Children from three years up want a robot that seems alive: one that moves off when told, appears to step rather than just roll, turns, dances, talks, lights its eyes and repeats a string of moves they have programmed. Parents want it quiet, rechargeable and safe. We need a programmable, radio-controlled toy robot of human shape for this market. It obeys a separate 2.4 GHz handset and a hand waved before its chest. Its head and arms move and hold a pose. It carries a shield and a launcher that fires one dart, and both come off.

It is used indoors on smooth floors. It will be pushed, leaned on and dropped.

The maker is a toy factory with its own tool room, moulding and assembly lines. It buys from the trade's usual suppliers of metal parts, castings, springs, textiles, print, motors and electronics.

| Need | Target or limit |
|---|---|
| Yearly volume | 100,000 |
| Height | 350 mm at most |
| Width, accessories on, any arm pose | 300 mm at most |
| Depth, arms lowered | 130 mm at most |
| Mass | 750 g at most |
| Supply | 3.7 V nominal, charged by a USB Type-C lead |
| Battery access | only with a tool |
| Running time | 1 h |
| Speed on a smooth floor | at least 0.1 m/s |
| Standing, any arm pose | upright on an 8° slope |
| Push on a foot, fore-aft or sideways | 50 N without lasting bend |
| Falls | five from 0.85 m, no sharp edges or loose small parts |
| Dart energy | 0.08 J at most |
| Factory cost without handset | €12 at most |

The designer's answer:

**What a child does to it**

At the mass limit the robot weighs 7.4 N. Rolling drag of about 5% and an 8° slope ask for 7.4 × (0.05 + 0.14) = 1.4 N at the floor. The hard cases come from the child:

- 50 N on a foot, 160 mm below the hips.
- About 30 N leaned on one foot while it is shoved along. With a grip of 0.8 that puts 24 N through its tyres and gears.
- A raised arm with the launcher, about 70 g at 65 mm, which is 45 mN m at the shoulder.

**Seeming to step without balancing**

| Way of moving | At the brief's limits | Verdict |
|---|---|---|
| True walking with servos | Standing on one of two feet 88 mm apart takes 7.4 N × 44 mm = 0.33 N m at the hip, about twice what a small toy servo gives; at least four are needed | too dear |
| Driven wheels under fixed legs | two motors, always stable | never steps |
| Driven wheels, legs free to swing | the same two motors | chosen |

Each foot has its own motor, two tyred wheels at the rear and two hard rollers under the toe. The rollers slide sideways in a turn, where soft tyres would drag. Pulsing the motors in turn sends one foot forward while gear drag holds the other.

A one-piece leg swinging 12° would lift one end of its 64 mm wheelbase by 13 mm. So hip, knee and a rod beside them form a parallelogram, which keeps the sole level. The links are 52.2 mm long, and each foot moves 52.2 × sin 12° = 11 mm either way. A 4 mm rocker bar in the pelvis ties the thighs, so that one goes back as the other goes forward. Greased O-rings at the hips damp the swing.

**A drive that fits in a foot**

A 24 mm wheel needs 80 rpm for 0.1 m/s. A size 130 motor runs free at 5,600 rpm. Four stages of 10:27 teeth give 53:1, so 105 rpm and 0.13 m/s. A worm would need fewer gears, but the wheels couldn't turn it, and every shove would skid the tyres.

- Running torque: 0.55 mN m × 53 × 0.7 = 20 mN m per foot, or 1.7 N at a 12 mm radius. Two feet give 3.4 N against the 1.4 N needed.
- Overload: 24 N at the tyres is 24 × 12 / 6.75 = 43 N on the last gear's teeth. At 4.5 mm face width, module 0.5 and a form factor of 0.30 that is 63 MPa, about the yield of acetal. Its pinion's teeth, at 0.25, see up to 76 MPa if one of them takes it all at its tip. That is over the yield, so the last stage needs wider teeth, and this shove is to be tested. The first three gear wheels are 2.2 mm wide, for their load falls by 2.7 at each stage.

The cost limit rules out a slip clutch, ball bearings and encoders. Shafts run in greased plastic, and moves are timed.

**Legs that take a shove**

Sideways, 50 N × 160 mm bends the hip pin. At 5 mm diameter the stress is 8,000 / 12.3 = 650 MPa. Soft steel would stay bent, so the pin is a hardened shoulder bolt. It must be of class 10.9 (yield 940 MPa), which isn't specified yet. Its shoulder also sets the squeeze of the hip rings.

Fore and aft, the rod holds the shin. Its lever about the knee is 15.7 mm in mid-swing and 13.5 mm at one end, so it carries up to 50 × 108 / 13.5 = 400 N. The upper rod pin stands out of the pelvis, and its bending stress is 400 × 17.9 / 12.3 = 580 MPa. It is hardened too.

**Arms that stay put**

Shoulder servos would add two drives and their wiring, which the cost limit doesn't allow. The arms are posed by hand. A plain friction ring would have to hold 45 mN m after years of wear, so each shoulder has a notched wheel and a leaf spring with clicks of 10°. Elbows carry only about 50 g at 30 mm, or 15 mN m, and O-rings are used there and at the neck. The hold of leaves and rings is still to be worked out and tested.

**A dart within the energy limit**

Pushing in the dart compresses a 0.5 mm wire spring until the trigger snaps into the dart's groove. With nine working coils its rate is about 0.31 N/mm. Between 16.9 and 4.9 mm of compression it gives ½ × 0.31 × (16.9² − 4.9²) = 41 mJ.

**What each piece is made of**

At 100,000 a year moulds pay back on every plastic piece. Shells split into halves that leave straight-pull tools. Only the pelvis needs slides, for its pin seats.

| Pieces | Material | Process | What it asks of the shape |
|---|---|---|---|
| Torso, head, limbs, pelvis, soles, shield, launcher | ABS | injection moulding | walls mostly 1.8 mm, 2.2 mm in the feet; draft |
| Visor, lenses, chest button, ear caps | PC | injection moulding | hidden gates |
| Gears, cases, wheels, rollers, rods, rocker sleeve, plunger, trigger, detents | acetal | injection moulding | gears, wheels and rollers gated on a face |
| Tyres; dart | TPE; PP | injection moulding | stretched fit; groove for the trigger |
| Wheel and roller axles | steel C10C | cold forming from wire | steps, rolled knurls |
| Hip pin, rod pin, rocker bar | steel 23MnB4 | cold forming, hardening | round sections; head and thread on the hip pin |
| Springs | stainless steel 304 | coiling | – |
| Four boards | FR4 | etched and reflowed | – |

For the falls, screw bosses nest 1.2 mm into the opposite half, and stretches of seam have a stepped lip. Large halves shrink differently, so one place locates them, a boss in the torso and the rod's post in the shin; one more boss runs in a slot, and the others have play.

Bought in are motors, cell, speaker, switch, USB socket, gear pins, O-rings, screws and other small hardware.

**Power and leads**

A 350 mAh cell lasts 1.17 h at an average of 0.3 A, with pauses between moves. It may give 5 C, or 1.75 A, and the resettable fuse trips at 1.5 A. The cell lies behind a door in the back with a captive screw. The charger stays in the robot.

Motor leads run through pelvis, thigh and knee. They pass 9 mm from the hip axis, so a 12° swing moves them only 2 mm. They lie in open slots, and one window in each thigh passes the motor's plug. Leads from the back shell have slack, so that it can lie beside the front while they are plugged in.

**Building and opening it**

1. Each foot drive is built as a unit: case, motor, gears, cover, wheels, then the sole with its rollers snapped on.
2. The shin closes round drive and rod, then thigh and knee guard follow.
3. Both legs and the pelvis go on the hip pin, and the nut is tightened.
4. Two boards, legs, arms and head are laid in the torso front. The back closes with six screws.
5. Cell, door, launcher and shield come last.

For service, the thigh panels prise off to reach the thigh screws and the hip nut.

**Check against the brief**

| Target | Verdict |
|---|---|
| Height | met: 310 mm, about 330 mm with an arm raised |
| Width | met: about 265 mm with both elbows straight, the widest pose |
| Depth | met with the arms hanging down: about 116 mm, toe caps to the prongs on the back; at full stride 135 mm, toe to heel, a miss if the buyer, still to be asked, counts that pose; the swing must then shrink from 12° to 8°, which gives 128 mm |
| Mass | estimated at 560 g; a piece-by-piece sum comes nearer 640 g; to be weighed |
| Supply, battery access | met: 3.7 V cell, USB Type-C socket, screwed door |
| Running time | estimated at 1.17 h in mixed play; to be tested, for two motors at their rated 1 W draw 0.54 A and would empty the cell in under 1 h; such play needs a larger one |
| Speed | met with both feet rolling: 0.13 m/s free, about 5% less under rolling drag; stepping one foot at a time halves it, a miss, so the motors' pulses must overlap |
| 8° slope | estimated at 9° with both arms raised; to be tested |
| 50 N on a foot | steel pins hold by sum; the ABS posts and bores around them to be tested; the shin's 5 mm ABS post takes the rod's 400 N too, so its bending is to be worked out, and steel used if it yields |
| Falls | to be tested |
| Dart energy | met: 0.041 J |
| Cost | not shown, to be costed before release; two motors, hand-posed arms, plastic bearings and timed moves serve it |
| Quiet | not shown; gear noise to be measured |
| Handset, hand wave, speech, programmed moves | circuits and software aren't in the model yet |

Some weak spots stay open. Without a clutch, a hard shove can load the teeth past their yield. Without encoders, two unequal motors make the robot veer, so they must be paired or trimmed. The slope margin is thin, because the body is tall for its 64 mm wheelbase; its centre of mass must be summed piece by piece. The bearings have no seals against hair and dust, and need shields.

design.py (build123d, millimetres) builds the pieces and their assembly, and ends with product, the parts list, where each made piece names the folder of its shop programs. Its other words: bodies: what moves as one, the first standing still; joins: how the copies of a body hold; joints: a tree, each at 0 in the pose drawn; flexible: thin and springy; stops: copies that meet at the end of a range; loops: pins that close a linkage; couples: gears, screws, belts and cables; followers: pushed along until they touch; rolls: how it runs on the floor; springs: their two ends; cables: drawn only; order: each copy with the way it comes from, and how far; show: about six seconds of the product at work; along: threaded on before the wire is fixed; bends: pressed aside as the other moves; in_place: wound, tied or threaded where it sits; yearly: how many are made in a year; spec: the ratings, loads, sizes and flows of such a product; aside: pushed off its place meanwhile; drives: what moves each axis; tools: tool points with their payload. Part 1 of 4:

FILE: design.py
import math
from bisect import bisect
from collections import namedtuple
from functools import cache
from itertools import accumulate

from build123d import *


# A toy robot that slides and steps on wheels under its soles. It looks along -y, and its left is +x.
# Every moulding leaves its mould along its own Z. Halves meet on their XY plane, and h is a height over that seam.
# In an outline, a point marked C isn't passed through: it pulls the line into a curve.
C = "curve"
# A sculpted skin: a section in fractions (across, out), stretched over rows (along, from, to, out).
Form = namedtuple("Form", "section rows along", defaults=("Y",))


def both(half):
    """A symmetric outline from its right half."""
    return (*half, *((-p[0], *p[1:]) for p in reversed(half) if p[0]))


def twins(*items):
    """Each point or outline, and its image on the other side."""
    flip = lambda item: tuple(map(flip, item)) if isinstance(item[0], tuple) else (-item[0], *item[1:])
    return tuple(copy for item in items for copy in (item, flip(item)))


def centred(half, rows):
    """A symmetric form from half a section (across, out) and rows (along, half width, out)."""
    return Form(tuple(((1 - p[0]) / 2, *p[1:]) for p in both(half)), tuple((v, -w, w, h) for v, w, h in rows))


def sided(inner, outer, rows):
    """The two halves of a limb from their sections and rows (along, from, to, inner h, outer h)."""
    return {"inner": Form(inner, tuple(r[:4] for r in rows)), "outer": Form(outer, tuple((*r[:3], r[4]) for r in rows))}


def box(x0, y0, x1, y1, corner=0):
    """A rectangle as an outline, with round corners if asked."""
    if not corner:
        return (x0, y0), (x1, y0), (x1, y1), (x0, y1)
    r = corner
    return ((x0 + r, y0), (x1 - r, y0), (x1, y0, C), (x1, y0 + r), (x1, y1 - r), (x1, y1, C), (x1 - r, y1),
            (x0 + r, y1), (x0, y1, C), (x0, y1 - r), (x0, y0 + r), (x0, y0, C))


def polar(at, radius, angle):
    return at[0] + radius * math.cos(math.radians(angle)), at[1] + radius * math.sin(math.radians(angle))


# ---- Moulding and screws
WALL, RIB, DRAFT = 1.8, 1.4, 1.2
PLAY, SEAT, TIGHT = 0.25, 0.06, 0.06  # running play, glue line, press fit
SCREW_D, SCREW_L, SHORT_L, SCREW_HEAD, SCREW_HEAD_H = 2.3, 8, 7, 4.4, 1.9
PILOT_D, CLEAR_D, BOSS_D, WELL_D, WELL_BORE, WELL_FLOOR = 1.8, 2.6, 4.6, 7.4, 5, 1.8
PEG_D, SPIGOT, SEAM_LIP = 2.6, 1.2, 0.8  # how far a screw boss and a wall's lip reach into the other half
HEAD_SEAT = SPIGOT + WELL_FLOOR  # of a screw that closes two halves, over their seam
PIVOT_PLAY, SNUG = 0.15, 0.1  # the greased pivots of the legs, and seats that only locate
FREE, FREE_CLEAR_D = 0.6, 2.9  # the play of a nest that doesn't locate, and the hole for its screw: large halves shrink unlike
CORNER, RIB_ROOT, SHUT_OFF = WALL / 2, 0.5, 4  # radii inside a corner of walls and at a rib's root; the lean, in degrees, of a notch's ends, where steel shuts on steel
VESTIGE, GATE_ROOM = 0.5, (3, 1.5)  # how far an edge gate's vestige stands proud, and the notch that takes it in a close seat: wide, high
RING, SQUEEZE, HIP_SQUEEZE = 2, 0.35, 0.25  # cord of the greased friction rings in neck, elbows and hips

# ---- Axes
FOOT_X, KNEE_X = 44, 39  # the seams of lower leg and thigh
HIP, KNEE, ANKLE = (8, 160), (3, 108), (19, 36.5)  # (y, z)
ROD_OFFSET = (-16.5, -7.5)  # of a leg's rod from hip and knee: the body's weight stands between the two, and keeps every eye pressed to one side
STRIDE = 12  # swing of each hip
SHOULDER_X, SHOULDER_Z, SPLAY, UPPER_ARM = 56.5, 242, 22, 46
SWING = 10
BEND = {"left": 55, "right": 48}
SHOULDER_RANGE, ELBOW_RANGE, NECK_RANGE = (-120, 30), 80, 30

# ---- Lower leg: outlines are (y, z), and rows (z, front, back, inner h, outer h); the foot's rows run along y
SOLE_Z, FOOT_WALL, TOE_Y = 4, 2.2, -53
FOOT = Form(((0, 0), (0.024, 0.92), (0.06, 1, C), (0.2, 1), (0.56, 0.95, C), (0.965, 0.72, C), (1, 0)),
            ((TOE_Y, 6, 29, 12.5), (-49, 4.5, 35, 19.5), (-42, SOLE_Z, 40.5, 25.5), (-31, SOLE_Z, 44.5, 30.3), (-16, SOLE_Z, 47, 32.5),
             (5, SOLE_Z, 47.5, 32.5), (28, SOLE_Z, 46, 31.5), (42, SOLE_Z, 41, 29.5), (50, SOLE_Z, 31, 26), (55, SOLE_Z, 20, 19)), "X")
FOOT_HOLLOW = ((-36, 53), (-40, 34, C), (-31, 27, C), (-21, 23), (-10, 9), (36, 9), (45, 14), (60, 16), (60, 53))
FOOT_PANELS = (((-7, 11.5), (-17, 24), (-27, 34), (-13, 35.5), (5, 26), (23, 21.5), (32, 11.5)), ((-32, 37.5), (-30, 41), (-17, 43.5), (-11, 39.5), (-22, 37)),
               ((29, 20), (36.5, 12.5), (43, 17), (41, 28), (35, 29)))
SHIN_SECTION = ((0, 0), (0.014, 0.25, C), (0.08, 0.52), (0.26, 0.82), (0.46, 0.95, C), (0.72, 1), (0.97, 0.93, C), (0.988, 0.45, C), (1, 0))
SHIN = sided(SHIN_SECTION, SHIN_SECTION, ((31, -12, 43, 24.5, 24), (43, -17, 44.5, 28, 26), (60, -7, 40, 25, 19.5), (84, -15.5, 39.5, 30.5, 23), (96, -16, 32.5, 27, 18), (104, -12, 22, 20, 10)))
SHIN_BUMP = Form(((0, 0), (0.05, 0.55), (0.35, 0.92), (0.9, 1), (1, 0)), ((52, -11.5, 2, 7), (57, -14.5, 2, 8.5), (64, -15.5, 2, 9), (71, -14.5, 2, 8), (78, -11, 2, 5.5)))
SHIN_HEM = ((-22, 49.6), (-12, 48), (10, 37), (10, 33), (-12, 42), (-22, 43))
CALF_SCOOP = ((13, 89), (23, 79), (31, 84, C), (31, 89), (26, 96, C), (21, 97))
KNUCKLE_H, CHEEK_R, CHEEK_H = 9.5, 11, 13.6
KNUCKLE = ((-15, 88), (-22, 93), (-28.6, 94, C), (-28.6, 99.5), (-28.6, 107, C), (-22, 107), (-7, 107), (-7, 117, C), (3, 117), (11, 117), (18, 117), (21.5, 113), (21.5, 100), (10, 88))
KNEE_POCKET = ((-34, 82), (-19, 82), (-11, 91.5), (3, 94), (14, 95, C), (17, 102), (26, 107), (26, 125), (-34, 125))
ANKLE_R, ANKLE_SEAT, ANKLE_H, ANKLE_SPIGOT = 11.5, 22, 28.5, 5.2
SHIN_SCREWS, HEEL_SCREW = ((-43.5, 20.5), (32, 64)), (45, 24)
SHIN_LIPS = (((10, 70), ((-33, 43),)), ((-25, 15), ((120, 148),)), ((5, 65), ((150, 208),)))  # on calf, toe and bump: a centre, and stretches of angles about it
TOE_CAP, TOE_CAP_SIDE, TOE_PEGS = both(((11.5, 6), (11.5, 21), (6.3, 29))), ((5, 1.6), (19, 5.6), (30, 3)), (12, 24.5)  # (x, z), (z, h), z
SOLE = both(((13, -46.5), (22.5, -40), (22.5, -14), (25.5, -12), (25.5, 42), (19, 47.5)))  # (x, y)
SOLE_AT, SOLE_T, SOLE_RIBS, SOLE_OPENINGS = 7.3, 1.6, (-9, 12), ((-43, 45, 20.5), (18, 44.8, 22.8))  # openings: front, back, half width
HOOD_X, HOOD_W, HOOK_X, HOOK = 8, 3, 7, (1.3, 6)  # the sole's hoods over the front axle, and its hooks (thick, wide) on the gear case

# ---- Foot drive
MODULE, PINION_TEETH, GEAR_TEETH, SHIFT, BACKLASH = 0.5, 10, 27, 0.3, 0.1
STAGE, CENTRES = GEAR_TEETH / PINION_TEETH, MODULE * (PINION_TEETH + GEAR_TEETH) / 2
WHEEL_D, HUB_D, WHEEL_W, WHEEL_H, TREADS, ROLLER_D, ROLLER_H = 24, 19, 5.6, 15.9, 24, 21, 12
AXLE_D, GEAR_SEAT_D, WHEEL_SEAT_D, AXLE_L, HUB_NOSE, GEAR_PIN_D, GEAR_PIN_L = 3.5, 3, 2.5, 41, 0.4, 2, 14
REAR_AXLE, FRONT_AXLE = (32, WHEEL_D / 2), (-32, ROLLER_D / 2)
THIRD_GEAR = polar(REAR_AXLE, CENTRES, 135)
MOTOR_AT, *GEARS_AT = [(THIRD_GEAR[0] - k * CENTRES, THIRD_GEAR[1]) for k in (3, 2, 1, 0)]
CASE = ((-14, 9.5), (22.5, 9.5), (24, 3, C), (32, 3), (41, 3, C), (41, 12), (41, 17.5), (39.8, 17.5), (32, 27.7), (-14, 27.7))
CASE_T, CASE_H, GEAR_W, LAST_W, GEAR_H, GEAR_STEP, PIN_FLOORS = 1.6, 13.7, 2.2, 4.5, 1.3, 2.5, (0.2, 0.5, 0.8)
AXLE_GEAR_H, PINION_H, GATE_DIMPLE = GEAR_H + 3 * GEAR_STEP, GEAR_H - 0.2, 0.3
CASE_LUGS, CASE_SCREWS = ((-11, 32.5), ANKLE), ((1, 29.2), (32.5, 28.6))
MOTOR_D, MOTOR_FLATS, MOTOR_L, MOTOR_NOSE, MOTOR_SHAFT, MOTOR_REACH = 20.1, 15.1, 25, 6.15, 2, 9.5  # size 130 (FA-130)
MOTOR_PLAY, CRADLE_L = 0.2, 12  # all round, so that cans of 20.4 x 15.4 go in too
MOTOR_EDGE = 0.8  # the radius at the closed end of its drawn can

# ---- Thigh and knee guard: outlines are (y, z)
THIGH = sided(((0, 0), (0.025, 0.42), (0.24, 0.87), (0.55, 1.08, C), (0.88, 0.92), (0.982, 0.5), (1, 0)),
              ((0, 0), (0.025, 0.45), (0.15, 0.93), (0.5, 1.06, C), (0.85, 0.92), (0.975, 0.45), (1, 0)),
              ((114, -19, 13, 14.5, 12.8), (122, -26, 14.5, 18, 12.8), (135, -28.5, 18, 24.5, 12.5), (146, -27.5, 21, 27.5, 11.3),
               (158, -21.5, 22.5, 26, 9), (166, -13.5, 20, 24, 6.6), (171, -4.5, 13, 19.5, 5.2)))
PELVIS_W, HIP_POCKET, HIP_POCKET_R = 16.7, (0, 160), 19.5
PIN_D, PIN_BOSS, HIP_SEAT, HIP_WELL = 5, 9, 2.5, 8.6  # hip pin and rod pin, their bosses, and the well for head or nut
HIP_HEAD, HIP_KEY, HIP_KEY_DEPTH, HIP_THREAD, HIP_NUT, HIP_WASHER = (8, 3.5), 3, 2, (3, 0.5, 5.2), (5.5, 2.4, 4), (3.2, 7, 0.5)  # M3; ISO 10511 and ISO 7089
ROD_W, ROD_T, ROD_EYE, ROD_NOSE = 6, 6, 8.6, 7.7
ROCKER_Z, ROCKER_D, ROCKER_L, ROCKER_HUB, ROCKER_HUB_H, ROCKER_SLOT_T = 150, 4, 46, 9, 6.6, 3.6
HIP_WIRES, WIRE_WINDOW, THIGH_SCREWS = (-0.7, 161.5), (5, 6.6), ((-18.5, 140), (-0.5, 135.5))  # the window passes a two-pole JST PH plug
THIGH_MOUTH, THIGH_LIPS = ((-17.4, 110), (-17.4, 118.5), (7, 118.5), (9, 122), (20, 122), (20, 110)), ((-3, 143), ((-43, 55), (100, 222)))
THIGH_PANEL = ((-23, 130), (-23.5, 147), (-18, 149.5), (-13, 160, C), (-2, 165), (14, 167.5, C), (14, 157), (12, 146, C), (5, 138), (6, 128), (1, 126), (-10, 131))
THIGH_PANEL_RIDGE = (((-20.5, 136.5), (-21, 145.5), (-15, 149), (8, 161), (11, 154), (2, 143), (-9, 138)), ((-18.5, 139), (-18.5, 144.5), (-14, 146.5), (6, 157), (7, 155), (0, 146), (-9, 141.5)))
THIGH_PANEL_DIMPLE, DIMPLE_D = (-16.5, 142.5), 9
PANEL_TABS, TAB, BARB = (((5.1, 133), 5), ((-23, 134.5), 182), ((-11.5, 158.6), 136)), (1, 5, 7.5), 0.5  # (place, way); thick, wide, long
GUARD = Form(((0, 0), (0.008, 0.25, C), (0.03, 0.48), (0.15, 0.86), (0.22, 0.99, C), (0.32, 1), (0.96, 0.97), (1, 0)),
             ((83.5, -22, 24, 12), (88, -29.5, 24, 16.3), (97, -36.5, 24, 19.3), (108, -39, 24, 19.5), (116, -38, 24, 19), (124, -34.5, 24, 17.5)))
GUARD_SIDE = ((-45, 80), (-45, 120.5), (-32, 120.5), (-28.5, 112, C), (-22, 110.5), (-3, 113), (-3, 97), (-12, 94), (-19.5, 85), (-19.5, 80))
GUARD_SPUR = (((-33.2, 95.5), (-27, 103), (-25.5, 96), (-20, 92.5), (-27, 88.5)), ((-30, 94.5), (-27.6, 97), (-26.8, 94.8), (-24, 92.8), (-27, 91.6)))
GUARD_DISC_R, GUARD_H, GUARD_POST, GUARD_LIPS = 11.6, 21.8, (-22.5, 99.5), ((-15, 104), ((146, 228),))
GUARD_SLOTS, GUARD_SLOT = ((-16.6, 97.6), (-18, 101.6), (-19.4, 105.6)), (8.6, 9, 1.9)  # their front ends; long, rise in degrees, wide

# ---- Pelvis: rows are (z, front y, back y, half width)
PELVIS = ((145, -8, 12, 7.5), (148, -14, 18, 11.2), (154, -18.5, 23, 14.6), (163, -22, 28, 16.1), (174.3, -24.3, 30.5, PELVIS_W))
PELVIS_ROOM = ((146.8, -7.6, 11.6, 6.6), (149.5, -13, 17, 10), (155, -17, 21.4, 12.9), (163, -20.2, 26.2, 14.3), (174.3, -22.5, 28.7, PELVIS_W - WALL))
PELVIS_TAB, TAB_RIB = both(((3.2, 151.5), (6, 157), (6, 164.5), (4.4, 168))), box(-1.3, 154.2, 1.3, 156.7)  # (x, z)
PELVIS_SCREWS, LID_NOTCH, LID_FOOT = ((0, -14), (0, 20)), 7.5, 172  # (x, y)
PIN_PADS, WIRE_SLOT = (11.6, 8.6), 4  # where the pads of hip pin and rod pin begin (x)
LID, LID_Z, LID_COLLAR = box(-18, -19.5, 18, 26, 5), 176.8, (14, -17.6, 24.4, 3)  # the collar's half width at the torso's seam, front, back and corner

# ---- Torso: outlines are (x, z), and rows (z, half width, front h, back h)
WAIST_Z, DECK_Z, TORSO_W = 174.4, 256, 42.3
TORSO_CORNER = 0.8  # the radius in the corners of its floor, the pack and the cell's bay
TORSO_SECTION = ((1, 0), (0.988, 0.42), (0.92, 0.76, C), (0.62, 0.88), (0.25, 1.04, C))
TORSO_ROWS = ((180, 30.5, 22.5, 25), (190, 30.5, 24, 24), (200, 30.7, 26, 23), (207, 35.5, 28.5, 24), (216, 40.8, 31.5, 26), (226, TORSO_W, 35, 27.5),
              (235, TORSO_W, 36, 28), (245, TORSO_W, 31.5, 27), (253, 41.3, 22.5, 24), (258, 38, 16.5, 19), (261.5, 31, 10.5, 12))
TORSO = {"front": centred(TORSO_SECTION, [r[:3] for r in TORSO_ROWS]), "back": centred(TORSO_SECTION, [(*r[:2], r[3]) for r in TORSO_ROWS])}
BELT_SECTION = ((1, 0), (0.985, 0.35), (0.85, 0.62), (0.5, 0.89), (0.22, 1.03, C))
BELT_ROWS = ((WAIST_Z, 35.5, 24.3, 31), (183, 34.8, 24.6, 30), (187, 33.5, 23.3, 27), (190.5, 29, 20.5, 22))
BELT = {"front": centred(BELT_SECTION, [r[:3] for r in BELT_ROWS]), "back": centred(BELT_SECTION, [(*r[:2], r[3]) for r in BELT_ROWS])}
COLLAR = both(((13.5, DECK_Z), (21, 264)))
# Facets of the front: foot, crown and rise
BELLY_FACETS = ((both(((9, 184.5), (11, 194), (8, 198.5), (9.6, 202.6), (4.4, 207.8))), both(((7.3, 185.2), (8.6, 194), (5.2, 198.5), (7, 202.4), (3.4, 206.3))), 1.5),
                *zip(twins(((11.5, 196), (19, 195), (27.5, 205), (21, 212), (12, 203))), twins(((13.5, 197.8), (18, 197.2), (24.5, 205), (20.5, 209.5), (14, 202.5))), (1.3, 1.3)),
                *zip(twins(((16, 186), (20, 191.5), (26.5, 194.5), (26.5, 190.5))), twins(((18.5, 188.3), (21, 191), (25, 192.8), (25, 191.4))), (1.2, 1.2)))
FLANKS = twins(((29, 206), (33, 201.5), (46, 212), (46, 221), (36, 217.3), (25.5, 218), (23.5, 213), (25.6, 210.3), (28.4, 212.4), (30.2, 211), (27.4, 208)))
BELLY_NOTCHES, BELT_TONGUE = twins(((1.6, 194.8), (5, 194.8), (3, 197.4))), (5.3, 6.9, 172.2)  # the tongue's half widths at its tip and root, and its tip's z
BUCKLE, BUCKLE_BUMP = both(((6.5, 175.2), (8.6, 177.5), (8.6, 184))), (179.8, 10, 6.4)
CHEST_PLATE = ((0, 209.5), (5, 209), (10.5, 203.5), (18, 211, C), (23.5, 220), (25.4, 219.7), (27, 221.6), (29.2, 221.4), (30.4, 218.9), (33, 218.5), (48, 224), (48, 254.5), (32, 253), (26, 256.5), (17, 255.5), (15.5, 252), (3.6, 252), (3.6, 248.6), (0, 248.6))
CHEST_SHELL = ((0, 224.4), (12, 224.4, C), (22.5, 221), (25, 220.6), (26.6, 222.5), (29.8, 222.3), (31, 219.8), (32.5, 219.6), (47, 225), (47, 253.5), (32, 252), (26, 255.5), (18, 254.7), (16.4, 251.1), (4.5, 251.1), (4.5, 247.8), (0, 247.8))
CHEST_SIDE = ((-3, 212), (25, 212), (22, 222), (16.5, 231), (18.8, 242), (16.5, 250.5), (10, 258), (-3, 258))  # (h, z): cut away, clear of the domes
CHEST_FACETS = (*zip(twins(((18.6, 254), (18, 246), (14.5, 240), (24, 245.5), (31, 250.8), (26, 254.8))), twins(((19.6, 252.6), (19.2, 246.6), (18.2, 244), (22.5, 247.2), (26.5, 251), (24.5, 253))), (1.4, 1.4)),
                *zip(twins(((26, 245.5), (32, 241.5), (34, 232), (38.5, 236), (39, 248.5), (33, 248.5))), twins(((31, 244.8), (33.5, 242.5), (35, 237), (36.2, 238.5), (36.4, 245), (34, 245.6))), (1.8, 1.8)),
                *zip(twins(((9, 211), (10.5, 206), (15, 211), (20, 220.4), (9.5, 222.8))), twins(((10.2, 211.3), (10.8, 208.6), (13.3, 212), (17, 219.8), (10.6, 221.6))), (0.9, 0.9)))
CHEST_GROOVES = twins(((16.3, 251.6), (16, 246.2), (11.4, 239.6), (10.2, 239.8), (14.2, 246.6), (14.3, 251.6)))
CHEST_CREASES = twins(((22.6, 223), (25.4, 223.6), (33, 226, C), (38.6, 231), (38.6, 233.6), (32, 228.6, C)))
CHEST_EYES = twins(((21.5, 235), (22, 241, C), (27, 243.6), (31, 241), (32.8, 232.2), (22.5, 228.5, C)))
CHEST_SCREWS, CHEST_SEAT = twins((20.5, 243)), 21
PORTS, PORT_D, PORT_BORE, PORT_H = ((-10, 234.5), (0, 234.5), (10, 234.5)), 8.4, 6, 39.8
BUTTON, BUTTON_D, BUTTON_H, BUTTON_SEAT, BUTTON_TRAVEL, BUTTON_LATCH = (0, 215.5), 15, 38, 26.5, 1.8, 1
BELLY_LENS, BELLY_LENS_FOOT, BELLY_LENS_H = (190, 11, 7.6), 22.6, 27.4  # z, wide, high
TORSO_SCREWS, TORSO_LIPS = twins((26, 182), (32, 214), (27.6, 252.4)), ((0, 215), ((-36, 22), (158, 216)))
PACK, PACK_H = ((-18, 197.5), (18, 197.5), (22.5, 202), (22.5, 251), (19, 255), (-19, 255), (-22.5, 251), (-22.5, 202)), 41
PRONGS, PRONG_D, PRONG_H = twins((15.5, 249.3)), 6.6, 57
BAY, BAY_FLOOR, DOOR_T, DOOR_SCREW, DOOR_SINK, LIP = (-17.3, 201.5, 15.3, 222.5), 31.4, 1.6, (18.4, 215), 2, 10
BAY_WINDOW = ((-7, 203), (20.4, 203), (20.4, 209.5), (13, 209.5), (13, 215.5), (-7, 215.5))  # for the cell's lead, and for two fingers to its plug
DOOR_FLOOR, DOOR_THREAD, DOOR_WAIST, DOOR_HEAD, INSERT, KEEPER = 2, (2.5, 0.45, 6), (1.8, 2.6), (4.5, 1.6), (3.5, 4), (2, 4.5, 0.5)  # M2.5
CELL, CELL_PAD, SPEAKER, SPEAKER_D, SPEAKER_T = (32, 20, 6), (22, 6, 3), (0, 238.8), 27, 4.5
STUB_D, FLANGE_D, SQUARE, DETENT_D, DETENT_T, CLICKS, CLICK, LEAF_BEND = 13.6, 17.4, 11.4, 21, 3.4, 36, 0.8, 0.35
FLANGE_X, STOP_X, BEARING_X = 38.2, 32.6, 29.4
LEAF_SCREW, LEAF_PIN, LEAF_T, LEAF_H = (36.3, 226.8), (36.3, 222.6), 1.6, 10.9

# ---- Boards: outlines are (x, z)
BOARD_T = 1.6
SENSOR_BOARD, SENSOR_H = both(((5, 186), (5, 204), (11, 209), (11, 223.5), (22.5, 227), (22.5, 236.5), (15, 239.8))), 20.8
SENSOR_SCREWS = (*twins((18.5, 232)), (0, 203.8))
MAIN_BOARD, MAIN_H, MAIN_SCREWS = box(-25, 186, 25, 231), 8, twins((20, 191), (20, 220.5))
CHARGE_BOARD, CHARGE_H, CHARGE_SCREWS, CELL_PLUG, CHARGE_PLUG = box(-14.5, 181.5, 14.5, 215), 16, ((0, 185.2), (0, 200)), (3, 209), (-8.5, 203)
USB_AT, USB, CHARGE_LAMP = (0, 193), (8.94, 3.26, 6.5), (8.5, 193)  # a USB Type-C socket: wide, thick, high
RECEIVER = (8.4, 6.8, 4.4)  # the room for the infrared receiver
SOCKETS, SOCKET_H = {"cell": (19.5, 205.5), "speaker": (-19.5, 205.5), "left": (10.5, 190.5), "right": (-10.5, 190.5), "sensors": (6.5, 226.5), "eyes": (-8, 226.5)}, 6
SENSOR_PADS, EYE_PADS = (0, 224.6), (0, 271.5)
EYE_BOARD, EYE_H, EYE_SCREWS, EYES = both(((7, 268), (13, 274), (13, 286), (7, 293))), 12, twins((3.8, 289.3)), twins((7.2, 279.5))
SWITCH_W, SWITCH_H, SWITCH_KNOB = 5.8, 6.4, 10

# ---- Head: outlines are (x, z), and rows (z, half width, front h, back h)
HELMET_SECTION = ((1, 0), (0.98, 0.45, C), (0.6, 0.88, C), (0, 1))
HELMET_ROWS = ((261, 10.5, 18, 10.5), (265, 16, 22, 13.5), (271, 20.3, 24.3, 17), (280, 21.8, 25.5, 19.3), (288, 21.3, 25, 19), (296, 17.8, 22.3, 16.5), (302, 12.5, 18, 12), (305.6, 6.5, 11, 6))
HELMET = {"front": centred(HELMET_SECTION, [r[:3] for r in HELMET_ROWS]), "back": centred(HELMET_SECTION, [(*r[:2], r[3]) for r in HELMET_ROWS])}
VISOR = ((0, 266), (4.5, 266), (9.5, 269), (17.3, 279), (17.3, 286), (4.5, 284), (0, 281.6))
VISOR_FLANGE = both(((4, 264.9), (11, 272), (13, 286.4)))
BROW = twins(((2.4, 284.2), (4.6, 285), (17.8, 287), (19, 291), (13.5, 299.3), (11.3, 299.3), (8.5, 290, C)))
JAW = twins(((4.2, 262), (11, 263.6), (25, 273), (25, 274.4), (20.4, 275.8), (11.3, 266.8), (4.2, 264.2)))
JAW_RIM = twins(((4.6, 263), (11, 264.8), (24.5, 273.6), (24.5, 275.6), (18.3, 277.4), (10.4, 268), (4.6, 265)))
CHIN, CHIN_H, CHIN_RIBS = both(((3, 257), (5, 260), (3.6, 265.2))), 26.5, (-2.4, -1.2, 0, 1.2, 2.4)
NAPE, HELMET_FINS = box(-24, 267.5, 24, 272), twins(box(13, 291.5, 25, 298))
EAR_Z, EAR_D, EAR_X, EAR_SEAT = 283.5, 12.6, 25.3, 19
EAR_RING = ((0, 17), (9.6, 17), (9.2, 20), (7.6, 22.2), (0, 22.5))  # (radius, x)
CREST_W, CREST_TOP = 9.6, 310
CREST_SIDE = {"front": ((11, 309.5, C), (20, 305.4), (22.6, 295.5)), "back": ((7, 309.4, C), (12.5, 304.6), (15.8, 298.6))}  # (h, z)
LAMP_W, LAMP_Z, LAMP_SEAT, LAMP_H, CREST_RIB = 6.2, (298.2, 304), 17.5, 20.8, box(-1.2, 303, 1.2, 307)
NECK_D, HELMET_LIPS = 19, ((0, 283), ((-50, -27), (28, 60), (120, 152), (207, 230)))
HELMET_SCREWS, NECK_STUB, NECK_FLANGE, NECK_BORE, NECK_TONGUE = twins((9.3, 295.5)), 12, 17, 8.4, (3, 15)

# ---- Arms. The dome's outlines are (outward, up) from its middle; the others (back, up) from the elbow or wrist
DOME = ((0, -14), (15.5, -13.4), (19.8, -10.5, C), (20.5, -6.2), (21, -6), (22, 6, C), (16, 18, C), (5, 20.3), (0, 20.5))  # (radius, outward)
DOME_FACET, DOME_LIP = ((26, 3), (19, 2.5), (13.2, -5.5), (11, -17), (26, -17)), 19.1
DOME_LUG = (((12, 15.4), (19.5, 13.6), (21.2, 10.7), (12, 10.4)), ((12, 7.2), (23.1, 7.5), (23.6, 6.5), (22.6, 3.6), (12, 3.6)))  # over and under its groove
DOME_WAIST = ((12, 12), (19.5, 12), (22.5, 6.6), (12, 6.6))
DOME_CAP, DOME_SCREWS = ((-9.5, -6), (5, -9.6), (12, -7), (13, 0), (12, 7), (5, 9.6), (-9.5, 6)), ((-6.5, 10), (6, 12))
DOME_LIPS, FOREARM_LIPS = ((0, 0), ((15, 70), (92, 124), (128, 150), (210, 232))), ((0, -15), ((-40, 42), (165, 222)))
ARM_W, ARM_H, ARM_TOP, ARM_BAND, ARM_FINS, ELBOW_R = 9.5, 7.5, 50, (42.5, 47.5), (-3.8, 0, 3.8), 9.2
FOREARM_SECTION = ((0, 0), (0.02, 0.42), (0.2, 0.86), (0.5, 1.1, C), (0.8, 0.88), (0.975, 0.5, C), (1, 0))
FOREARM = Form(FOREARM_SECTION, ((-40, -11.5, 15, 12.5), (-31, -14, 16, 14.5), (-18, -19.5, 17.5, 17.8), (-6, -22.5, 17.5, 18.3), (4, -20.5, 15.5, 17.3), (11, -14.5, 11.5, 15), (15, -8, 6, 11.5)))
CUFF = Form(FOREARM_SECTION, ((-41, -13, 16.5, 14.3), (-39, -14.3, 17.8, 15.8), (-32, -15.6, 18.4, 16.8), (-29.5, -15.2, 17.2, 15.8)))
FOREARM_PANEL = ((-9, -27.5), (-13, -17), (-8, -12.5), (9, -12.5), (11.5, -18), (9, -27.5))
ELBOW_BOSS, CUFF_SCREW, WRIST = 20, (7, -32.8), (2, -41.1)
MOUNT, MOUNT_W, MOUNT_L, MOUNT_SEAT, MOUNT_DEPTH = (6, -19.5), 5.5, 14, 18, 5  # the socket for shield or launcher
MOUNT_H, MOUNT_T, MOUNT_END, TONGUE = 25.5, 1.8, 2.5, (3.6, 1.6)  # the head of its clip, and the tongue's width and thickness
PALM, PALM_H = ((-11.5, 0), (-14.5, -6), (-13, -16), (14, -16), (14.6, -6), (11.5, 0)), 13.5
FINGERS, FINGER_W, FINGER_TIPS = (-9.2, -2.6, 4, 10.6), 7.6, (-22.5, -24, -23.5, -22)
THUMB = ((-11, -2.5), (-17, -7), (-18, -17), (-15.5, -20), (-10, -20))
THUMB_TIP = ((-12, -3), (-8, -2.5), (0, -9), (0.5, -13.5), (-3.5, -14), (-8, -9.5), (-12, -8.5))
HAND_PLATE = ((-7, -4.2), (-9, -7), (-8, -11.5), (8.6, -11.5), (9.2, -7), (7, -4.2))
ARM_PEGS, FIST_PEGS = ((0, 12), (0, 38)), twins((6.5, -13))
WRIST_W, WRIST_H, ELBOW_RING, ELBOW_STOP = 6, 7, 8, box(ARM_W - 0.6, 6.5, 20, 16)

# ---- Shield: outlines are (across, up)
SHIELD = centred(((1, 0), (0.975, 0.36), (0.5, 0.78, C), (0, 1)),
                 ((-50, 6, 5), (-43, 14, 6), (-28, 23.5, 7.6), (-10, 29.5, 9), (6, 31, 9.5), (24, 28, 8.8), (40, 20.5, 7.2), (50, 7, 5.2)))
SHIELD_FIELD = both(((0, -39), (17, -29, C), (24.5, -5), (40, 7), (40, 56), (21, 56), (14.5, 28), (10.5, 31), (11, 41), (4.5, 44), (5, 56)))
SHIELD_RIDGE = (both(((0, -17), (19, 6), (12.5, 26.5), (4, 42))), both(((0, -11), (15, 6.5), (10.2, 27), (3, 40.5))))
SHIELD_BOSS = both(((0, -4), (10.2, 7), (8, 28), (0, 38)))
SHIELD_SPURS = tuple(zip(twins(((18.6, -21.6), (22, -26.2), (24, -22.2))), twins(((21.2, -23), (22.4, -24.4), (22.8, -23.5)))))
SHIELD_STUDS, STUD_TURNS, SHIELD_AT = twins((11, -17)), (90, 45), (0, -20, 18.5)  # on the forearm

# ---- Launcher: the muzzle points to -y, the keel to +x and the trigger to +z
BARREL = ((0, -56.2), (4.3, -56), (4.5, -52.3), (5.6, -52.1), (6, -51, C), (6.1, -37.4), (6.5, -37.3), (6.5, -36.2), (7.6, -34.8), (7.8, -33, C), (7.85, -20.4),
          (7.3, -20.1), (7.3, -19.3), (7.9, -19), (7.9, -15), (5.4, -14), (5.4, 33), (6.2, 33.2), (6.2, 35.5), (5.4, 35.7), (5.4, 38), (6, 38.2), (5.9, 41.3), (0, 41.5))  # (radius, along)
STOCK, STOCK_H = ((-7, -18), (-9.5, -13), (-9.5, 16), (-7, 28), (5, 30), (13.5, 23), (13.5, -8), (7, -18)), 7.6
KEEL, KEEL_H = ((4, -33), (10, -31), (17.5, -28.5), (15.5, -9), (12, -4), (4, -4)), 5.6
STOCK_RAILS = (*twins(((4.6, -14), (4.6, -3), (7.8, -5), (7.8, -19.5), (5.6, -19.5))), ((-5, 18), (-4, 27), (3, 27.5), (5, 18)))
SIGHT, BARREL_SLOTS = ((-8, 7), (-14, 8.5), (-14, 13.5), (-8, 14.5)), (((0, -48), (0, -41), 5.4), ((-2.6, -31), (-2.6, -27), 6.8), ((2.6, -31), (2.6, -27), 6.8))
BARREL_POCKETS, STOCK_HOLLOW, STOCK_GROOVE = twins(box(4.7, -30.6, 6.1, -27.4)), both(((3.6, -13.5), (3.6, -5.5), (1.6, -3.4))), box(8.9, -6, 9.9, 13)
SPIKE, SPIKE_X = ((0, -34.6), (0.5, -34.5), (2.2, -32.4), (2.3, -29), (0, -29)), 9.3
DART_D, DART_HEAD, DART_TIP, DART_TAIL, DART_GROOVE = 4.4, 7.6, -70, 14, 2.8
TRIGGER_Y, TRIGGER_T, TRIGGER_W, TRIGGER_TRAVEL, TRIGGER_KNOB = 8, 2, 4.3, 1.5, (12, 6.4, 12.5)  # knob: long, wide, high
PLUNGER_NOSE, PLUNGER_D, PLUNGER_TRAVEL, CHAMBER_END = 13.4, 6.8, 12, 39.5
LAUNCH_SPRING, TRIGGER_SPRING = (0.5, 6.3, 11, 27), (0.3, 3.2, 5, 7.5)  # wire, outside, coils, free length
BARREL_LIP = (4.95, -49, -35)  # middle, from, to
GUIDE_Y, GUIDE_FUNNEL = -16.8, 2  # the barrel's second guide, and the funnel that leads the dart's tail into it
LAUNCHER_SCREWS, LAUNCHER_AT, TOE_OUT = ((7.3, -1), (8.6, 19), (10.6, -27)), (-35.5, MOUNT[0], -4), 6  # on the forearm


# ---------------------------------------------------------------- Ways of modelling

def wire(points, spots):
    """The closed wire through spots, curved where the points are marked."""
    ends = [i for i, p in enumerate(points) if len(p) == 2] + [len(points)]
    runs = [[*spots, spots[0]][a:b + 1] for a, b in zip(ends, ends[1:])]
    return Wire([Edge.make_line(*run) if len(run) == 2 else Edge.make_bezier(*run) for run in runs])


def grown(points, by):
    """An outline moved outward all round."""
    flat = [Vector(*p[:2]) for p in points]
    turn = math.copysign(1, sum(a.cross(b).Z for a, b in zip(flat, flat[1:] + flat[:1])))
    normals = [(b - a).cross(Vector(0, 0, turn)).normalized() for a, b in zip(flat, flat[1:] + flat[:1])]
    moved = [p + (m + n) * (by / (1 + m.dot(n))) for p, m, n in zip(flat, normals[-1:] + normals, normals)]
    return tuple((q.X, q.Y, *p[2:]) for p, q in zip(points, moved))


def stack(*levels, ruled=True):
    """A loft through outlines, each given as (h, outline)."""
    return Solid.make_loft([wire(points, [Vector(*p[:2], h) for p in points]) for h, points in levels], ruled)


def lean(height, draft=DRAFT):
    return abs(height) * math.tan(math.radians(draft))


def prism(points, h0, h1, draft=DRAFT, true_at=None):
    """An outline drawn from h0 to h1, narrowing by the draft (widening, if that is negative)."""
    at = h0 if true_at is None else true_at
    return stack((h0, grown(points, lean(at - h0, draft))), (h1, grown(points, -lean(h1 - at, draft))))


def block(points, h, bevel, base=-1, draft=2):
    """A drafted prism with a bevelled top edge."""
    return stack((base, grown(points, lean(base, draft))), (h - bevel, grown(points, -lean(h - bevel, draft))), (h, grown(points, -lean(h, draft) - bevel)))


def post(at, d, h0, h1, draft=0.6):
    """A round pin, d across at h0, that narrows toward h1."""
    plane = Plane((*at[:2], h0), (1, 0, 0), (0, 0, h1 - h0))
    if not draft:
        return Solid.make_cylinder(d / 2, abs(h1 - h0), plane)
    return Solid.make_cone(d / 2, d / 2 - lean(h1 - h0, draft), abs(h1 - h0), plane)


def turned(points, axis="Z", at=(0, 0)):
    """An outline (radius, along) revolved about an axis through at."""
    spot = {"X": lambda r, a: (a, 0, -r), "Y": lambda r, a: (0, a, -r), "Z": lambda r, a: (r, 0, a)}[axis]
    section = Face(wire(points, [Vector(spot(*p[:2])) for p in points]))
    return Solid.revolve(section, 360, getattr(Axis, axis)).translate((*at, 0))


def strip(at, angle, start, end, width):
    """A rectangle that runs from start to end along a line through at."""
    return tuple(polar(polar(at, u, angle), v, angle + 90) for u, v in box(start, -width / 2, end, width / 2))


def stadium(a, b, width):
    """The outline of a slot from centre a to centre b."""
    angle, r = math.degrees(math.atan2(b[1] - a[1], b[0] - a[0])), width / 2
    end = lambda p, t: (polar(p, r, t - 90), (*polar(polar(p, r, t - 90), 4 * r / 3, t), C), (*polar(polar(p, r, t + 90), 4 * r / 3, t), C), polar(p, r, t + 90))
    return (*end(b, angle), *end(a, angle + 180))


def eased(rows, count=240):
    """Many rows, on curves that pass through the given ones and never overshoot them."""
    steps = [b[0] - a[0] for a, b in zip(rows, rows[1:])]
    rates = [[(v - u) / step for u, v in zip(a, b)] for a, b, step in zip(rows, rows[1:], steps)]
    inner = [[2 * p * q / (p + q) if p * q > 0 else 0 for p, q in zip(a, b)] for a, b in zip(rates, rates[1:])]
    slopes = [[1.5 * r - s / 2 for r, s in zip(rates[0], inner[0])], *inner, [1.5 * r - s / 2 for r, s in zip(rates[-1], inner[-1])]]
    out = []
    for i in range(count + 1):
        along = rows[0][0] + sum(steps) * i / count
        k = min(bisect([r[0] for r in rows], along), len(steps)) - 1
        t = (along - rows[k][0]) / steps[k]
        out.append([(1 - t) ** 2 * ((1 + 2 * t) * a + t * steps[k] * p) + t * t * ((3 - 2 * t) * b + (t - 1) * steps[k] * q)
                    for a, b, p, q in zip(rows[k], rows[k + 1], slopes[k], slopes[k + 1])])
    return out


@cache
def skin(form, inset=0, sections=15):
    """The solid under a form's skin, or under a skin so far inside it. It reaches a little below the seam, and its ends have draft."""
    rows = eased(form.rows)
    run = [0, *accumulate(math.dist(a, b) for a, b in zip(rows, rows[1:]))]
    picks = [rows[min(bisect(run, run[-1] * k / (sections - 1) - 1e-6), len(rows) - 1)][0] for k in range(sections)]
    rows = rows[::4]
    grid = [[Vector(a + (b - a) * p[0], v, h * p[1]) for p in form.section] for v, a, b, h in rows]
    rails = []
    for i, row in enumerate(grid):
        ways = [b - a for a, b in zip(grid[max(i - 1, 0)], grid[min(i + 1, len(grid) - 1)])]
        moved = []
        for j, (spot, way) in enumerate(zip(row, ways)):
            m, n = ((row[k + 1] - row[k]).cross(way).normalized() for k in (max(j - 1, 0), min(j, len(row) - 2)))
            moved.append(spot - (m + n) * (inset / (1 + m.dot(n))))
        rails.append(moved)
    first, length, wires = rows[0][0], rows[-1][0] - rows[0][0], []
    for pick in picks:
        share = (pick - first) / length
        along, spots = pick + inset * (1 - 2 * share), []
        for rail in zip(*rails):
            k = min(max(bisect([p.Y for p in rail], along), 1), len(rail) - 1)
            spots.append(rail[k - 1] + (rail[k] - rail[k - 1]) * ((along - rail[k - 1].Y) / (rail[k].Y - rail[k - 1].Y)))
        for rim, next_to in ((0, 1), (-1, -2)):
            way = spots[next_to] - spots[rim]
            spots[rim] -= way * ((spots[rim].Z + 1 + inset / 8) / way.Z)
        spots = [(p.X, along + p.Z * lean(1) * (1 - 2 * share), p.Z) for p in spots]
        wires.append(wire(form.section, [Vector(p) if form.along == "Y" else Vector(p[1], p[0], p[2]) for p in spots]))
    return Solid.make_loft(wires)


def common(a, b):
    return (a & b).solids()


def over_seam(edges, longer=0):
    """Those edges that lie over the seam, and are longer than so much."""
    return [edge for edge in edges if (edge @ 0.5).Z > 0.01 and edge.length > longer]


def cup(points, h0, h1, radius, draft=DRAFT, true_at=None):
    """A prism whose edges at h1 are rounded: the room in a box with round inside corners."""
    solid = prism(points, h0, h1, draft, true_at)
    return solid.fillet(radius, solid.edges().group_by(Axis.Z)[-1 if h1 > h0 else 0])


def relief(form, height, *outlines, draft=2, h=None):
    """Panels that stand proud of a skin; their outlines are true at h."""
    top = max(row[3] for row in form.rows)
    return [solid for points in outlines for solid in common(skin(form, -height), prism(points, -2, top + 8, draft, h or 0.8 * top))]


def recess(form, depth, *outlines, draft=2):
    """What is cut away to sink panels into a skin."""
    top = max(row[3] for row in form.rows)
    return [solid for points in outlines for solid in prism(points, top + 8, -0.5, draft, 0.8 * top).cut(skin(form, depth)).solids()]


def height(solid, at):
    """How high a solid reaches over a point."""
    return max(point.Z for point, _ in solid.find_intersection_points(Axis((*at[:2], -5), (0, 0, 1))))


def facet(solid, foot, crown, rise, on=0):
    """A bevelled plate on a skin: its foot outline lies in the skin (or so far above it), and its flat crown rises over it."""
    low = [Vector(*p[:2], height(solid, p) + on - 0.4) for p in foot]
    top = [Vector(*p[:2], height(solid, p) + on + rise) for p in crown]
    middle = sum(top, Vector()) / len(top)
    normal = sum(((a - middle).cross(b - middle) for a, b in zip(top, top[1:] + top[:1])), Vector())
    top = [p - Vector(0, 0, (p - middle).dot(normal) / normal.Z) for p in top]
    floor = min(p.Z for p in low) - 1.5
    return Solid.make_loft([wire(foot, [Vector(*p[:2], floor) for p in grown(foot, 0.4)]), wire(foot, low), wire(crown, top)], True)


def boss(at, foot=0):
    """A screw boss that reaches from the wall down to foot."""
    return post(at, BOSS_D, foot, 50, -0.55)


def pilot(at, top, foot=0):
    """Its hole, cored on toward the wall, with a lead-in."""
    end = min(top, foot + 16)
    return turned(((0, foot - 1), (PILOT_D / 2 + 0.3, foot - 1), (PILOT_D / 2 + 0.3, foot), (PILOT_D / 2, foot + 0.5), (PILOT_D / 2 - lean(end - foot, 0.55), end), (0, end)), at=at)


def well(at, foot=0):
    """The tower in which a screw's head sinks."""
    return post(at, WELL_D, foot, 50, -0.55)


def well_hole(at, foot=0, draft=0.55, clear=CLEAR_D):
    floor, r = foot + WELL_FLOOR, WELL_BORE / 2
    return turned(((0, foot - 2), (clear / 2, foot - 2), (clear / 2 + 0.05, floor), (r, floor), (r + lean(50, draft), floor + 50), (0, floor + 50)), at=at)


def rib(points, foot=0, true_at=None):
    """A rib that reaches from the wall down to foot."""
    return prism(points, foot, 50, -0.6, true_at)


def spigot(at, d, root, tip, lead=0.3, draft=0):
    """A pin with a chamfered tip, d across behind the chamfer."""
    r, neck = d / 2, tip - math.copysign(lead, tip - root)
    return turned(((0, root), (r + lean(neck - root, draft), root), (r, neck), (r - lead, tip), (0, tip)), at=at)


def pocket(at, d, mouth, end, lead=0.3, draft=0):
    """A hole with a lead-in at its mouth, d across at its end."""
    way, r = math.copysign(1, end - mouth), d / 2 + lean(end - mouth, draft)
    return turned(((0, mouth - 0.2 * way), (r + lead + 0.2, mouth - 0.2 * way), (r, mouth + lead * way), (d / 2, end), (0, end)), at=at)


def peg(at, male):
    """A peg on the seam of one half, or the hole in the other that it is cemented into."""
    if male:
        add(spigot(at, PEG_D, 0, -2.8))
    else:
        add(pocket(at, PEG_D + 2 * SEAT, 0, 3.2), mode=Mode.SUBTRACT)


def screw_seat(at, head, top=16, draft=0.55):
    """A screw's place in one half. The boss goes on over the seam as a spigot, and nests in the well that takes the head."""
    if head:
        add([pocket(at, BOSS_D + SNUG, 0, SPIGOT), well_hole(at, SPIGOT, draft)], mode=Mode.SUBTRACT)
    else:
        add(spigot(at, BOSS_D, 0, -SPIGOT))
        add(pilot(at, top, -SPIGOT), mode=Mode.SUBTRACT)

def free_seat(at, register=None):
    """The seat for a screw's head far from the register that locates two large halves: its nest has play all round.
    Given that register, the nest is a slot toward it, and keeps the halves from turning."""
    if register:
        angle = math.degrees(math.atan2(register[1] - at[1], register[0] - at[0]))
        ends = [polar(at, way * (FREE - SNUG) / 2, angle) for way in (-1, 1)]
        nest = stack(*((h, stadium(*ends, BOSS_D + SNUG + 2 * by)) for h, by in ((-0.2, 0.5), (0.3, 0), (SPIGOT, 0))))
    else:
        nest = pocket(at, BOSS_D + FREE, 0, SPIGOT)
    add([nest, well_hole(at, SPIGOT, clear=FREE_CLEAR_D)], mode=Mode.SUBTRACT)


def seam_lip(outside, hollow, centre, stretches, male):
    """A stepped seam: the inner half of one wall stands up as a lip, and the other wall has a rebate for it.
    It runs along each stretch, given as two angles about a centre."""
    reach = lambda solid, angle: max((p - Vector(centre)).dot(Vector(polar((0, 0), 1, angle))) for p, _ in solid.find_intersection_points(Axis((*centre, 0), (*polar((0, 0), 1, angle), 0))))

    def band(angles, *levels):
        """Each level: h, and the band's two edges in shares of the wall, from outside."""
        walls, wires = [(angle, reach(outside, angle), reach(hollow, angle)) for angle in angles], []
        for h, *shares in levels:
            a, b = ([Vector(*polar(centre, far + share * (near - far), angle), h) for angle, far, near in walls] for share in shares)
            wires.append(Wire([Edge.make_spline(a), Edge.make_line(a[-1], b[-1]), Edge.make_spline(b[::-1]), Edge.make_line(b[0], a[0])]))
        return Solid.make_loft(wires, True)

    for first, last in stretches:
        spread = lambda by: [first - by + (last - first + 2 * by) * k / 12 for k in range(13)]
        if male:
            add(band(spread(0), (0, 0.6, 0.97), (-SEAM_LIP, 0.68, 0.95)))
        else:
            add(band(spread(0.7), (-0.5, 0.51, 1.4), (SEAM_LIP + 0.15, 0.65, 1.35)), mode=Mode.SUBTRACT)


def cross_hole(d, axis, start, end, at):
    """A round seat that lies in the seam."""
    return turned(((0, start), (d / 2, start), (d / 2, end), (0, end)), axis, at)


def other_hand(piece):
    """The mirrored moulding for the other side."""
    with BuildPart() as part:
        add(piece)
        mirror(about=Plane.YZ, mode=Mode.REPLACE)
    return part.part


# ---------------------------------------------------------------- Legs

ROD_TOP, ROD_FOOT = ((y + ROD_OFFSET[0], z + ROD_OFFSET[1]) for y, z in (HIP, KNEE))
ROD_L, ROD_LEAN = math.dist(HIP, KNEE), math.degrees(math.atan2(HIP[0] - KNEE[0], HIP[1] - KNEE[1]))
HIP_FLAT, KNEE_OFFSET, HIP_PIN_L = KNEE_X - PELVIS_W - 0.3, FOOT_X - KNEE_X, 2 * (KNEE_X + HIP_SEAT)
ROD_FACE, ROCKER_X = KNEE_X - KNUCKLE_H + WALL + PLAY + ROD_T, KNEE_X - HIP_FLAT + ROCKER_SLOT_T / 2  # the rod's outer face, and the waist of the rocker's slot
ROD_X, ROD_HUB, ROD_PIN_L = ROD_FACE - ROD_T / 2, ROD_FACE - PELVIS_W - PLAY, round(2 * ROD_FACE)
ROCKER_RANGE = math.degrees(math.atan((HIP[1] - ROCKER_Z) * math.tan(math.radians(STRIDE)) / ROCKER_X))
KNEE_POST = {half: d + 2 * lean(KNUCKLE_H, 0.55) for half, d in (("inner", WELL_D), ("outer", BOSS_D))}


@cache
def foot_skin():
    with BuildPart() as part:
        add(skin(FOOT))
        add(recess(FOOT, 0.8, FOOT_HOLLOW), mode=Mode.SUBTRACT)
        add(relief(FOOT, 0.6, *FOOT_PANELS))
    return part.part


@cache
def foot_room():
    """The hollow of the foot, with a round corner between floor and side."""
    with BuildPart() as part:
        add(skin(FOOT._replace(section=((0, 0), (0.024, 0.98), *FOOT.section[3:])), FOOT_WALL))
        fillet(ShapeList(over_seam(part.edges(), SOLE_OPENINGS[0][1])).sort_by(Axis.Y)[0], FOOT_WALL / 2)
    return part.part


@cache
def shin(half):
    """Half of a lower leg: foot, shin and the knuckle of the knee. The screws go in from the inner side."""
    form, inner = SHIN[half], half == "inner"
    face, rod_seat = KNUCKLE_H + (KNEE_OFFSET if inner else -KNEE_OFFSET), ROD_FACE + PLAY - FOOT_X
    wide, axle_seat, screws = SOLE_OPENINGS[0][2], ROLLER_H + WHEEL_W + PLAY, (*SHIN_SCREWS, HEEL_SCREW)
    slot = lambda y, h, by: (h, box(y - 2, SOLE_AT - 0.05 - by / 4, y + 2, SOLE_AT + SOLE_T + 0.1 + by))
    with BuildPart() as part:
        add(skin(form))
        add(recess(form, 0.6, CALF_SCOOP), mode=Mode.SUBTRACT)
        add(relief(form, 1.2, SHIN_HEM, draft=3))
        add(skin(SHIN_BUMP))
        add(foot_skin())
        add([prism(KNEE_POCKET, face, 40, -DRAFT), post(ANKLE, 2 * ANKLE_R + 0.5, ANKLE_SEAT, 40, -3)], mode=Mode.SUBTRACT)
        add(prism(KNUCKLE, -0.5, face))
        with BuildPart(mode=Mode.SUBTRACT):
            add(skin(form, FOOT_WALL))
            add(skin(SHIN_BUMP, WALL))
            add(foot_room())
            add([prism(grown(KNEE_POCKET, WALL), face - WALL, 40, -DRAFT), post(ANKLE, 2 * ANKLE_R + 4, ANKLE_SEAT - WALL, 40, -3)], mode=Mode.SUBTRACT)
            add(cup(grown(KNUCKLE, -1.5), -2, face - WALL, CORNER))
            add([*map(well if inner else boss, screws), *(post(at, BOSS_D + 1, CASE_T / 2, 50, -0.55) for at in CASE_LUGS)], mode=Mode.SUBTRACT)
            # Seat of the front axle, back stop of the motor and ribs for the sole
            add([post(FRONT_AXLE, 5.6, axle_seat, 40, -0.6), post((MOTOR_AT[0] + 7.6, MOTOR_AT[1]), 3.6, CASE_T / 2 + MOTOR_L + 1.5 * MOTOR_PLAY, 40, -1),
                 *(rib(box(y - 0.85, SOLE_Z + 1, y + 0.85, SOLE_AT + 3.4), wide + 2.6) for y in SOLE_RIBS)], mode=Mode.SUBTRACT)
        split(bisect_by=Plane.XY)
        add([*(prism(box(front, 2, back, SOLE_AT + 0.2 - 0.01 * h), -1, h, SHUT_OFF, h) for front, back, h in SOLE_OPENINGS),
             *(stack(slot(y, wide + 2.4, 0.7), slot(y, wide + 3.4, 0.02), slot(y, SOLE[3][0] + 0.15, 0)) for y in SOLE_RIBS),
             pocket(FRONT_AXLE, WHEEL_SEAT_D + 0.2, axle_seat, AXLE_L / 2 + 0.3, 0.6), *(post(at, KNEE_POST[half] + SNUG, face, face - WALL - 1, 0) for at in (KNEE, GUARD_POST)),
             *(cross_hole(PEG_D + 2 * SEAT, "X", TOE_Y - 1, TOE_Y + 4, (0, z)) for z in TOE_PEGS), post(ANKLE, ANKLE_SPIGOT + 0.15, ANKLE_SEAT + 1, ANKLE_SEAT - 0.9)], mode=Mode.SUBTRACT)
        if inner:
            # The rod comes out at the front of the knuckle and the motor's leads at its top
            add([*(pocket(at, PEG_D + FREE, CASE_T / 2, 16, 0.4, 0.55) for at in CASE_LUGS), pocket(ROD_FOOT, PIN_D + SNUG, face - WALL, face + 1),
                 prism(box(ROD_FOOT[0] - 5, ROD_FOOT[1] + 2, ROD_FOOT[0] + 5.2, 112), -1, face - WALL, SHUT_OFF, face - WALL), prism(box(-4, 111.5, 2.5, 120), -1, KNEE_OFFSET, SHUT_OFF)], mode=Mode.SUBTRACT)
        else:
            # The rod's post reaches into the other half's wall, which bears its tip; it is the register of the two halves
            add([post(ROD_FOOT, ROD_EYE, face - WALL + 0.1, rod_seat), spigot(ROD_FOOT, PIN_D, rod_seat, 0.2 - KNUCKLE_H - KNEE_OFFSET, 0.4),
                 *(spigot(at, PEG_D, CASE_T / 2 + 0.5, -4, 0.6) for at in CASE_LUGS)])
            add(post(ROD_FOOT, PIN_D, face + 0.1, rod_seat + 2.4, 1), mode=Mode.SUBTRACT)
        for at, base in zip(screws, (FOOT, form, FOOT)):
            if inner:
                free_seat(at, ROD_FOOT if at == HEEL_SCREW else None)
            else:
                screw_seat(at, False, height(skin(base), at) - 4)
        for base, wall, lips in zip((SHIN["outer"], FOOT, SHIN_BUMP), (FOOT_WALL, FOOT_WALL, WALL), SHIN_LIPS):
            seam_lip(skin(base), skin(base, wall), *lips, not inner)
    return part.part


def make_left_shin_outer():
    return shin("outer")


def make_left_shin_inner():
    return other_hand(shin("inner"))


def make_right_shin_outer():
    return other_hand(shin("outer"))


def make_right_shin_inner():
    return shin("inner")


def make_ankle_disc():
    """Trim; its spigot is cemented in the floor of the ankle's recess."""
    top, stem = ANKLE_H - ANKLE_SEAT, ANKLE_SPIGOT / 2
    with BuildPart() as part:
        add(turned(((0, top), (3, top, C), (5.5, top - 0.7), (5.7, top - 1.6), (6.7, top - 1.6), (6.9, top - 0.3), (7.9, top - 0.3), (10.8, top - 2, C), (ANKLE_R - 0.2, 2.4),
                    (ANKLE_R, 0), (ANKLE_R - 1.6, 0), (ANKLE_R - 1.8, 2.2), (8, 3.4), (stem + 0.1, 3.4), (stem, -0.8), (1.3, -0.8), (1.2, top - WALL), (0, top - WALL))))
        # A flat for the gate, which lies down in the recess
        add(prism(box(-2 * ANKLE_R, -5, PLAY - ANKLE_R, 5), -1, top, -DRAFT, 0), mode=Mode.SUBTRACT)
    return part.part


def make_toe_cap():
    """It lies on the flat of the toe, which its draft makes a low roof."""
    roof = lambda h, fall: ((-14, -2), (14, -2), (14, h - fall), (0, h), (-14, h - fall))
    across = lambda z, points: wire(points, [Vector(x, z, h) for x, h in points])
    with BuildPart() as part:
        add(prism(TOE_CAP, -0.5, 7, 10))
        add(Solid.make_loft([across(z, roof(h, 1)) for z, h in TOE_CAP_SIDE], True), mode=Mode.INTERSECT)
        add(Solid.make_loft([across(z, ((-0.5, h + 0.25), (0, h - 0.25), (0.5, h + 0.25))) for z, h in TOE_CAP_SIDE], True), mode=Mode.SUBTRACT)
        add(Solid.make_loft([across(z, roof(0, lean(14))) for z in (0, 40)], True), mode=Mode.SUBTRACT)
        add(stack((-1, both(((9.6, 14.3), (9.6, 20.6), (8.4, 22.2)))), (2.6, both(((8.6, 17.6), (8.6, 20), (8, 20.8))))), mode=Mode.SUBTRACT)
        add([post((0, z), PEG_D, 1, -2.8, 0) for z in TOE_PEGS])
    return part.part


def make_sole():
    """Closes the foot round the wheels. It snaps on the gear case and keeps the front axle, so that all go into the shin as one;
    its edges then lie in slots of both shin halves.."""
    (y, _), (front, z), (thick, wide), reach = REAR_AXLE, FRONT_AXLE, HOOK, WHEEL_H + WHEEL_W + 0.8
    r, axle, rear, cover = AXLE_D / 2 + PLAY, z - SOLE_AT, CASE[5][0] + SNUG, CASE_H + CASE_T + MOTOR_PLAY
    plate, tyre = -CASE_T / 2 - MOTOR_PLAY, WHEEL_D / 2 + 0.4
    windows = (box(-reach, y - tyre, 0.8 - WHEEL_H, y + tyre), ((plate, y - tyre), (reach, y - tyre), (reach, y + tyre), (cover - 0.5, y + tyre), (cover - 0.5, rear), (plate, rear)))
    with BuildPart() as part:
        add(prism(SOLE, 0, SOLE_T))
        add([prism(points, -1, 3, -DRAFT) for points in twins(box(ROLLER_H - 0.8, front - ROLLER_D / 2 - 0.5, 30, front + ROLLER_D / 2 + 0.5))], mode=Mode.SUBTRACT)
        add([prism(points, -1, 3, true_at=SOLE_T) for points in windows], mode=Mode.SUBTRACT)
        # The axle lies in a groove, under two hoods that the core forms through the sole
        add(prism(box(-ROLLER_H, front - r, ROLLER_H, front + r), axle - r, 3, -DRAFT), mode=Mode.SUBTRACT)
        for x in (HOOD_X, -HOOD_X):
            add(block(box(x - HOOD_W / 2, front - r - WALL, x + HOOD_W / 2, front + r + WALL), axle + r + RIB, 0.6, base=0.5))
            add(prism(box(x - HOOD_W / 2 - 0.5, front - r, x + HOOD_W / 2 + 0.5, front + r), -1, axle + r, SHUT_OFF, axle + r), mode=Mode.SUBTRACT)
        # Pad, guide and hooks for the gear case
        add([prism(box(1, CASE[0][0] + 4, CASE_H - 1, CASE[0][0] + 4 + RIB), 1, CASE[0][1] - SOLE_AT - MOTOR_PLAY), block(box(cover, 4, cover + RIB, 12), 5, 0.5, base=1)])
        for wall, way, catch in ((CASE[0][0] - SNUG, -90, CASE[-1][1]), (rear, 90, CASE[6][1])):
            level = lambda h, near, far, w: (h, strip((HOOK_X, wall), way, near, far, w))
            top = catch - SOLE_AT + MOTOR_PLAY
            slant = lean(top, SHUT_OFF)
            add(stack(level(1, -0.1, thick + 0.4, wide - 0.5 + 2.2 * slant), level(top, -0.1, thick, wide - 0.5)))
            add(prism(strip((HOOK_X, wall), way, -1.6 - slant, 0, wide + 1.2 + 2 * slant), -1, top, 0.6, top), mode=Mode.SUBTRACT)
            add(stack(level(top, -BARB - SNUG, thick, wide - 0.5), level(top + 0.4, 0.02 - BARB - SNUG, thick - 0.01, wide - 0.52), level(top + 2, 0.4, thick - 0.05, wide - 0.6)))
    return part.part


def tab_catch(at):
    """The height at which a tab of the thigh's panel hooks under its rib."""
    return height(skin(THIGH["outer"]), at) - TAB[2]
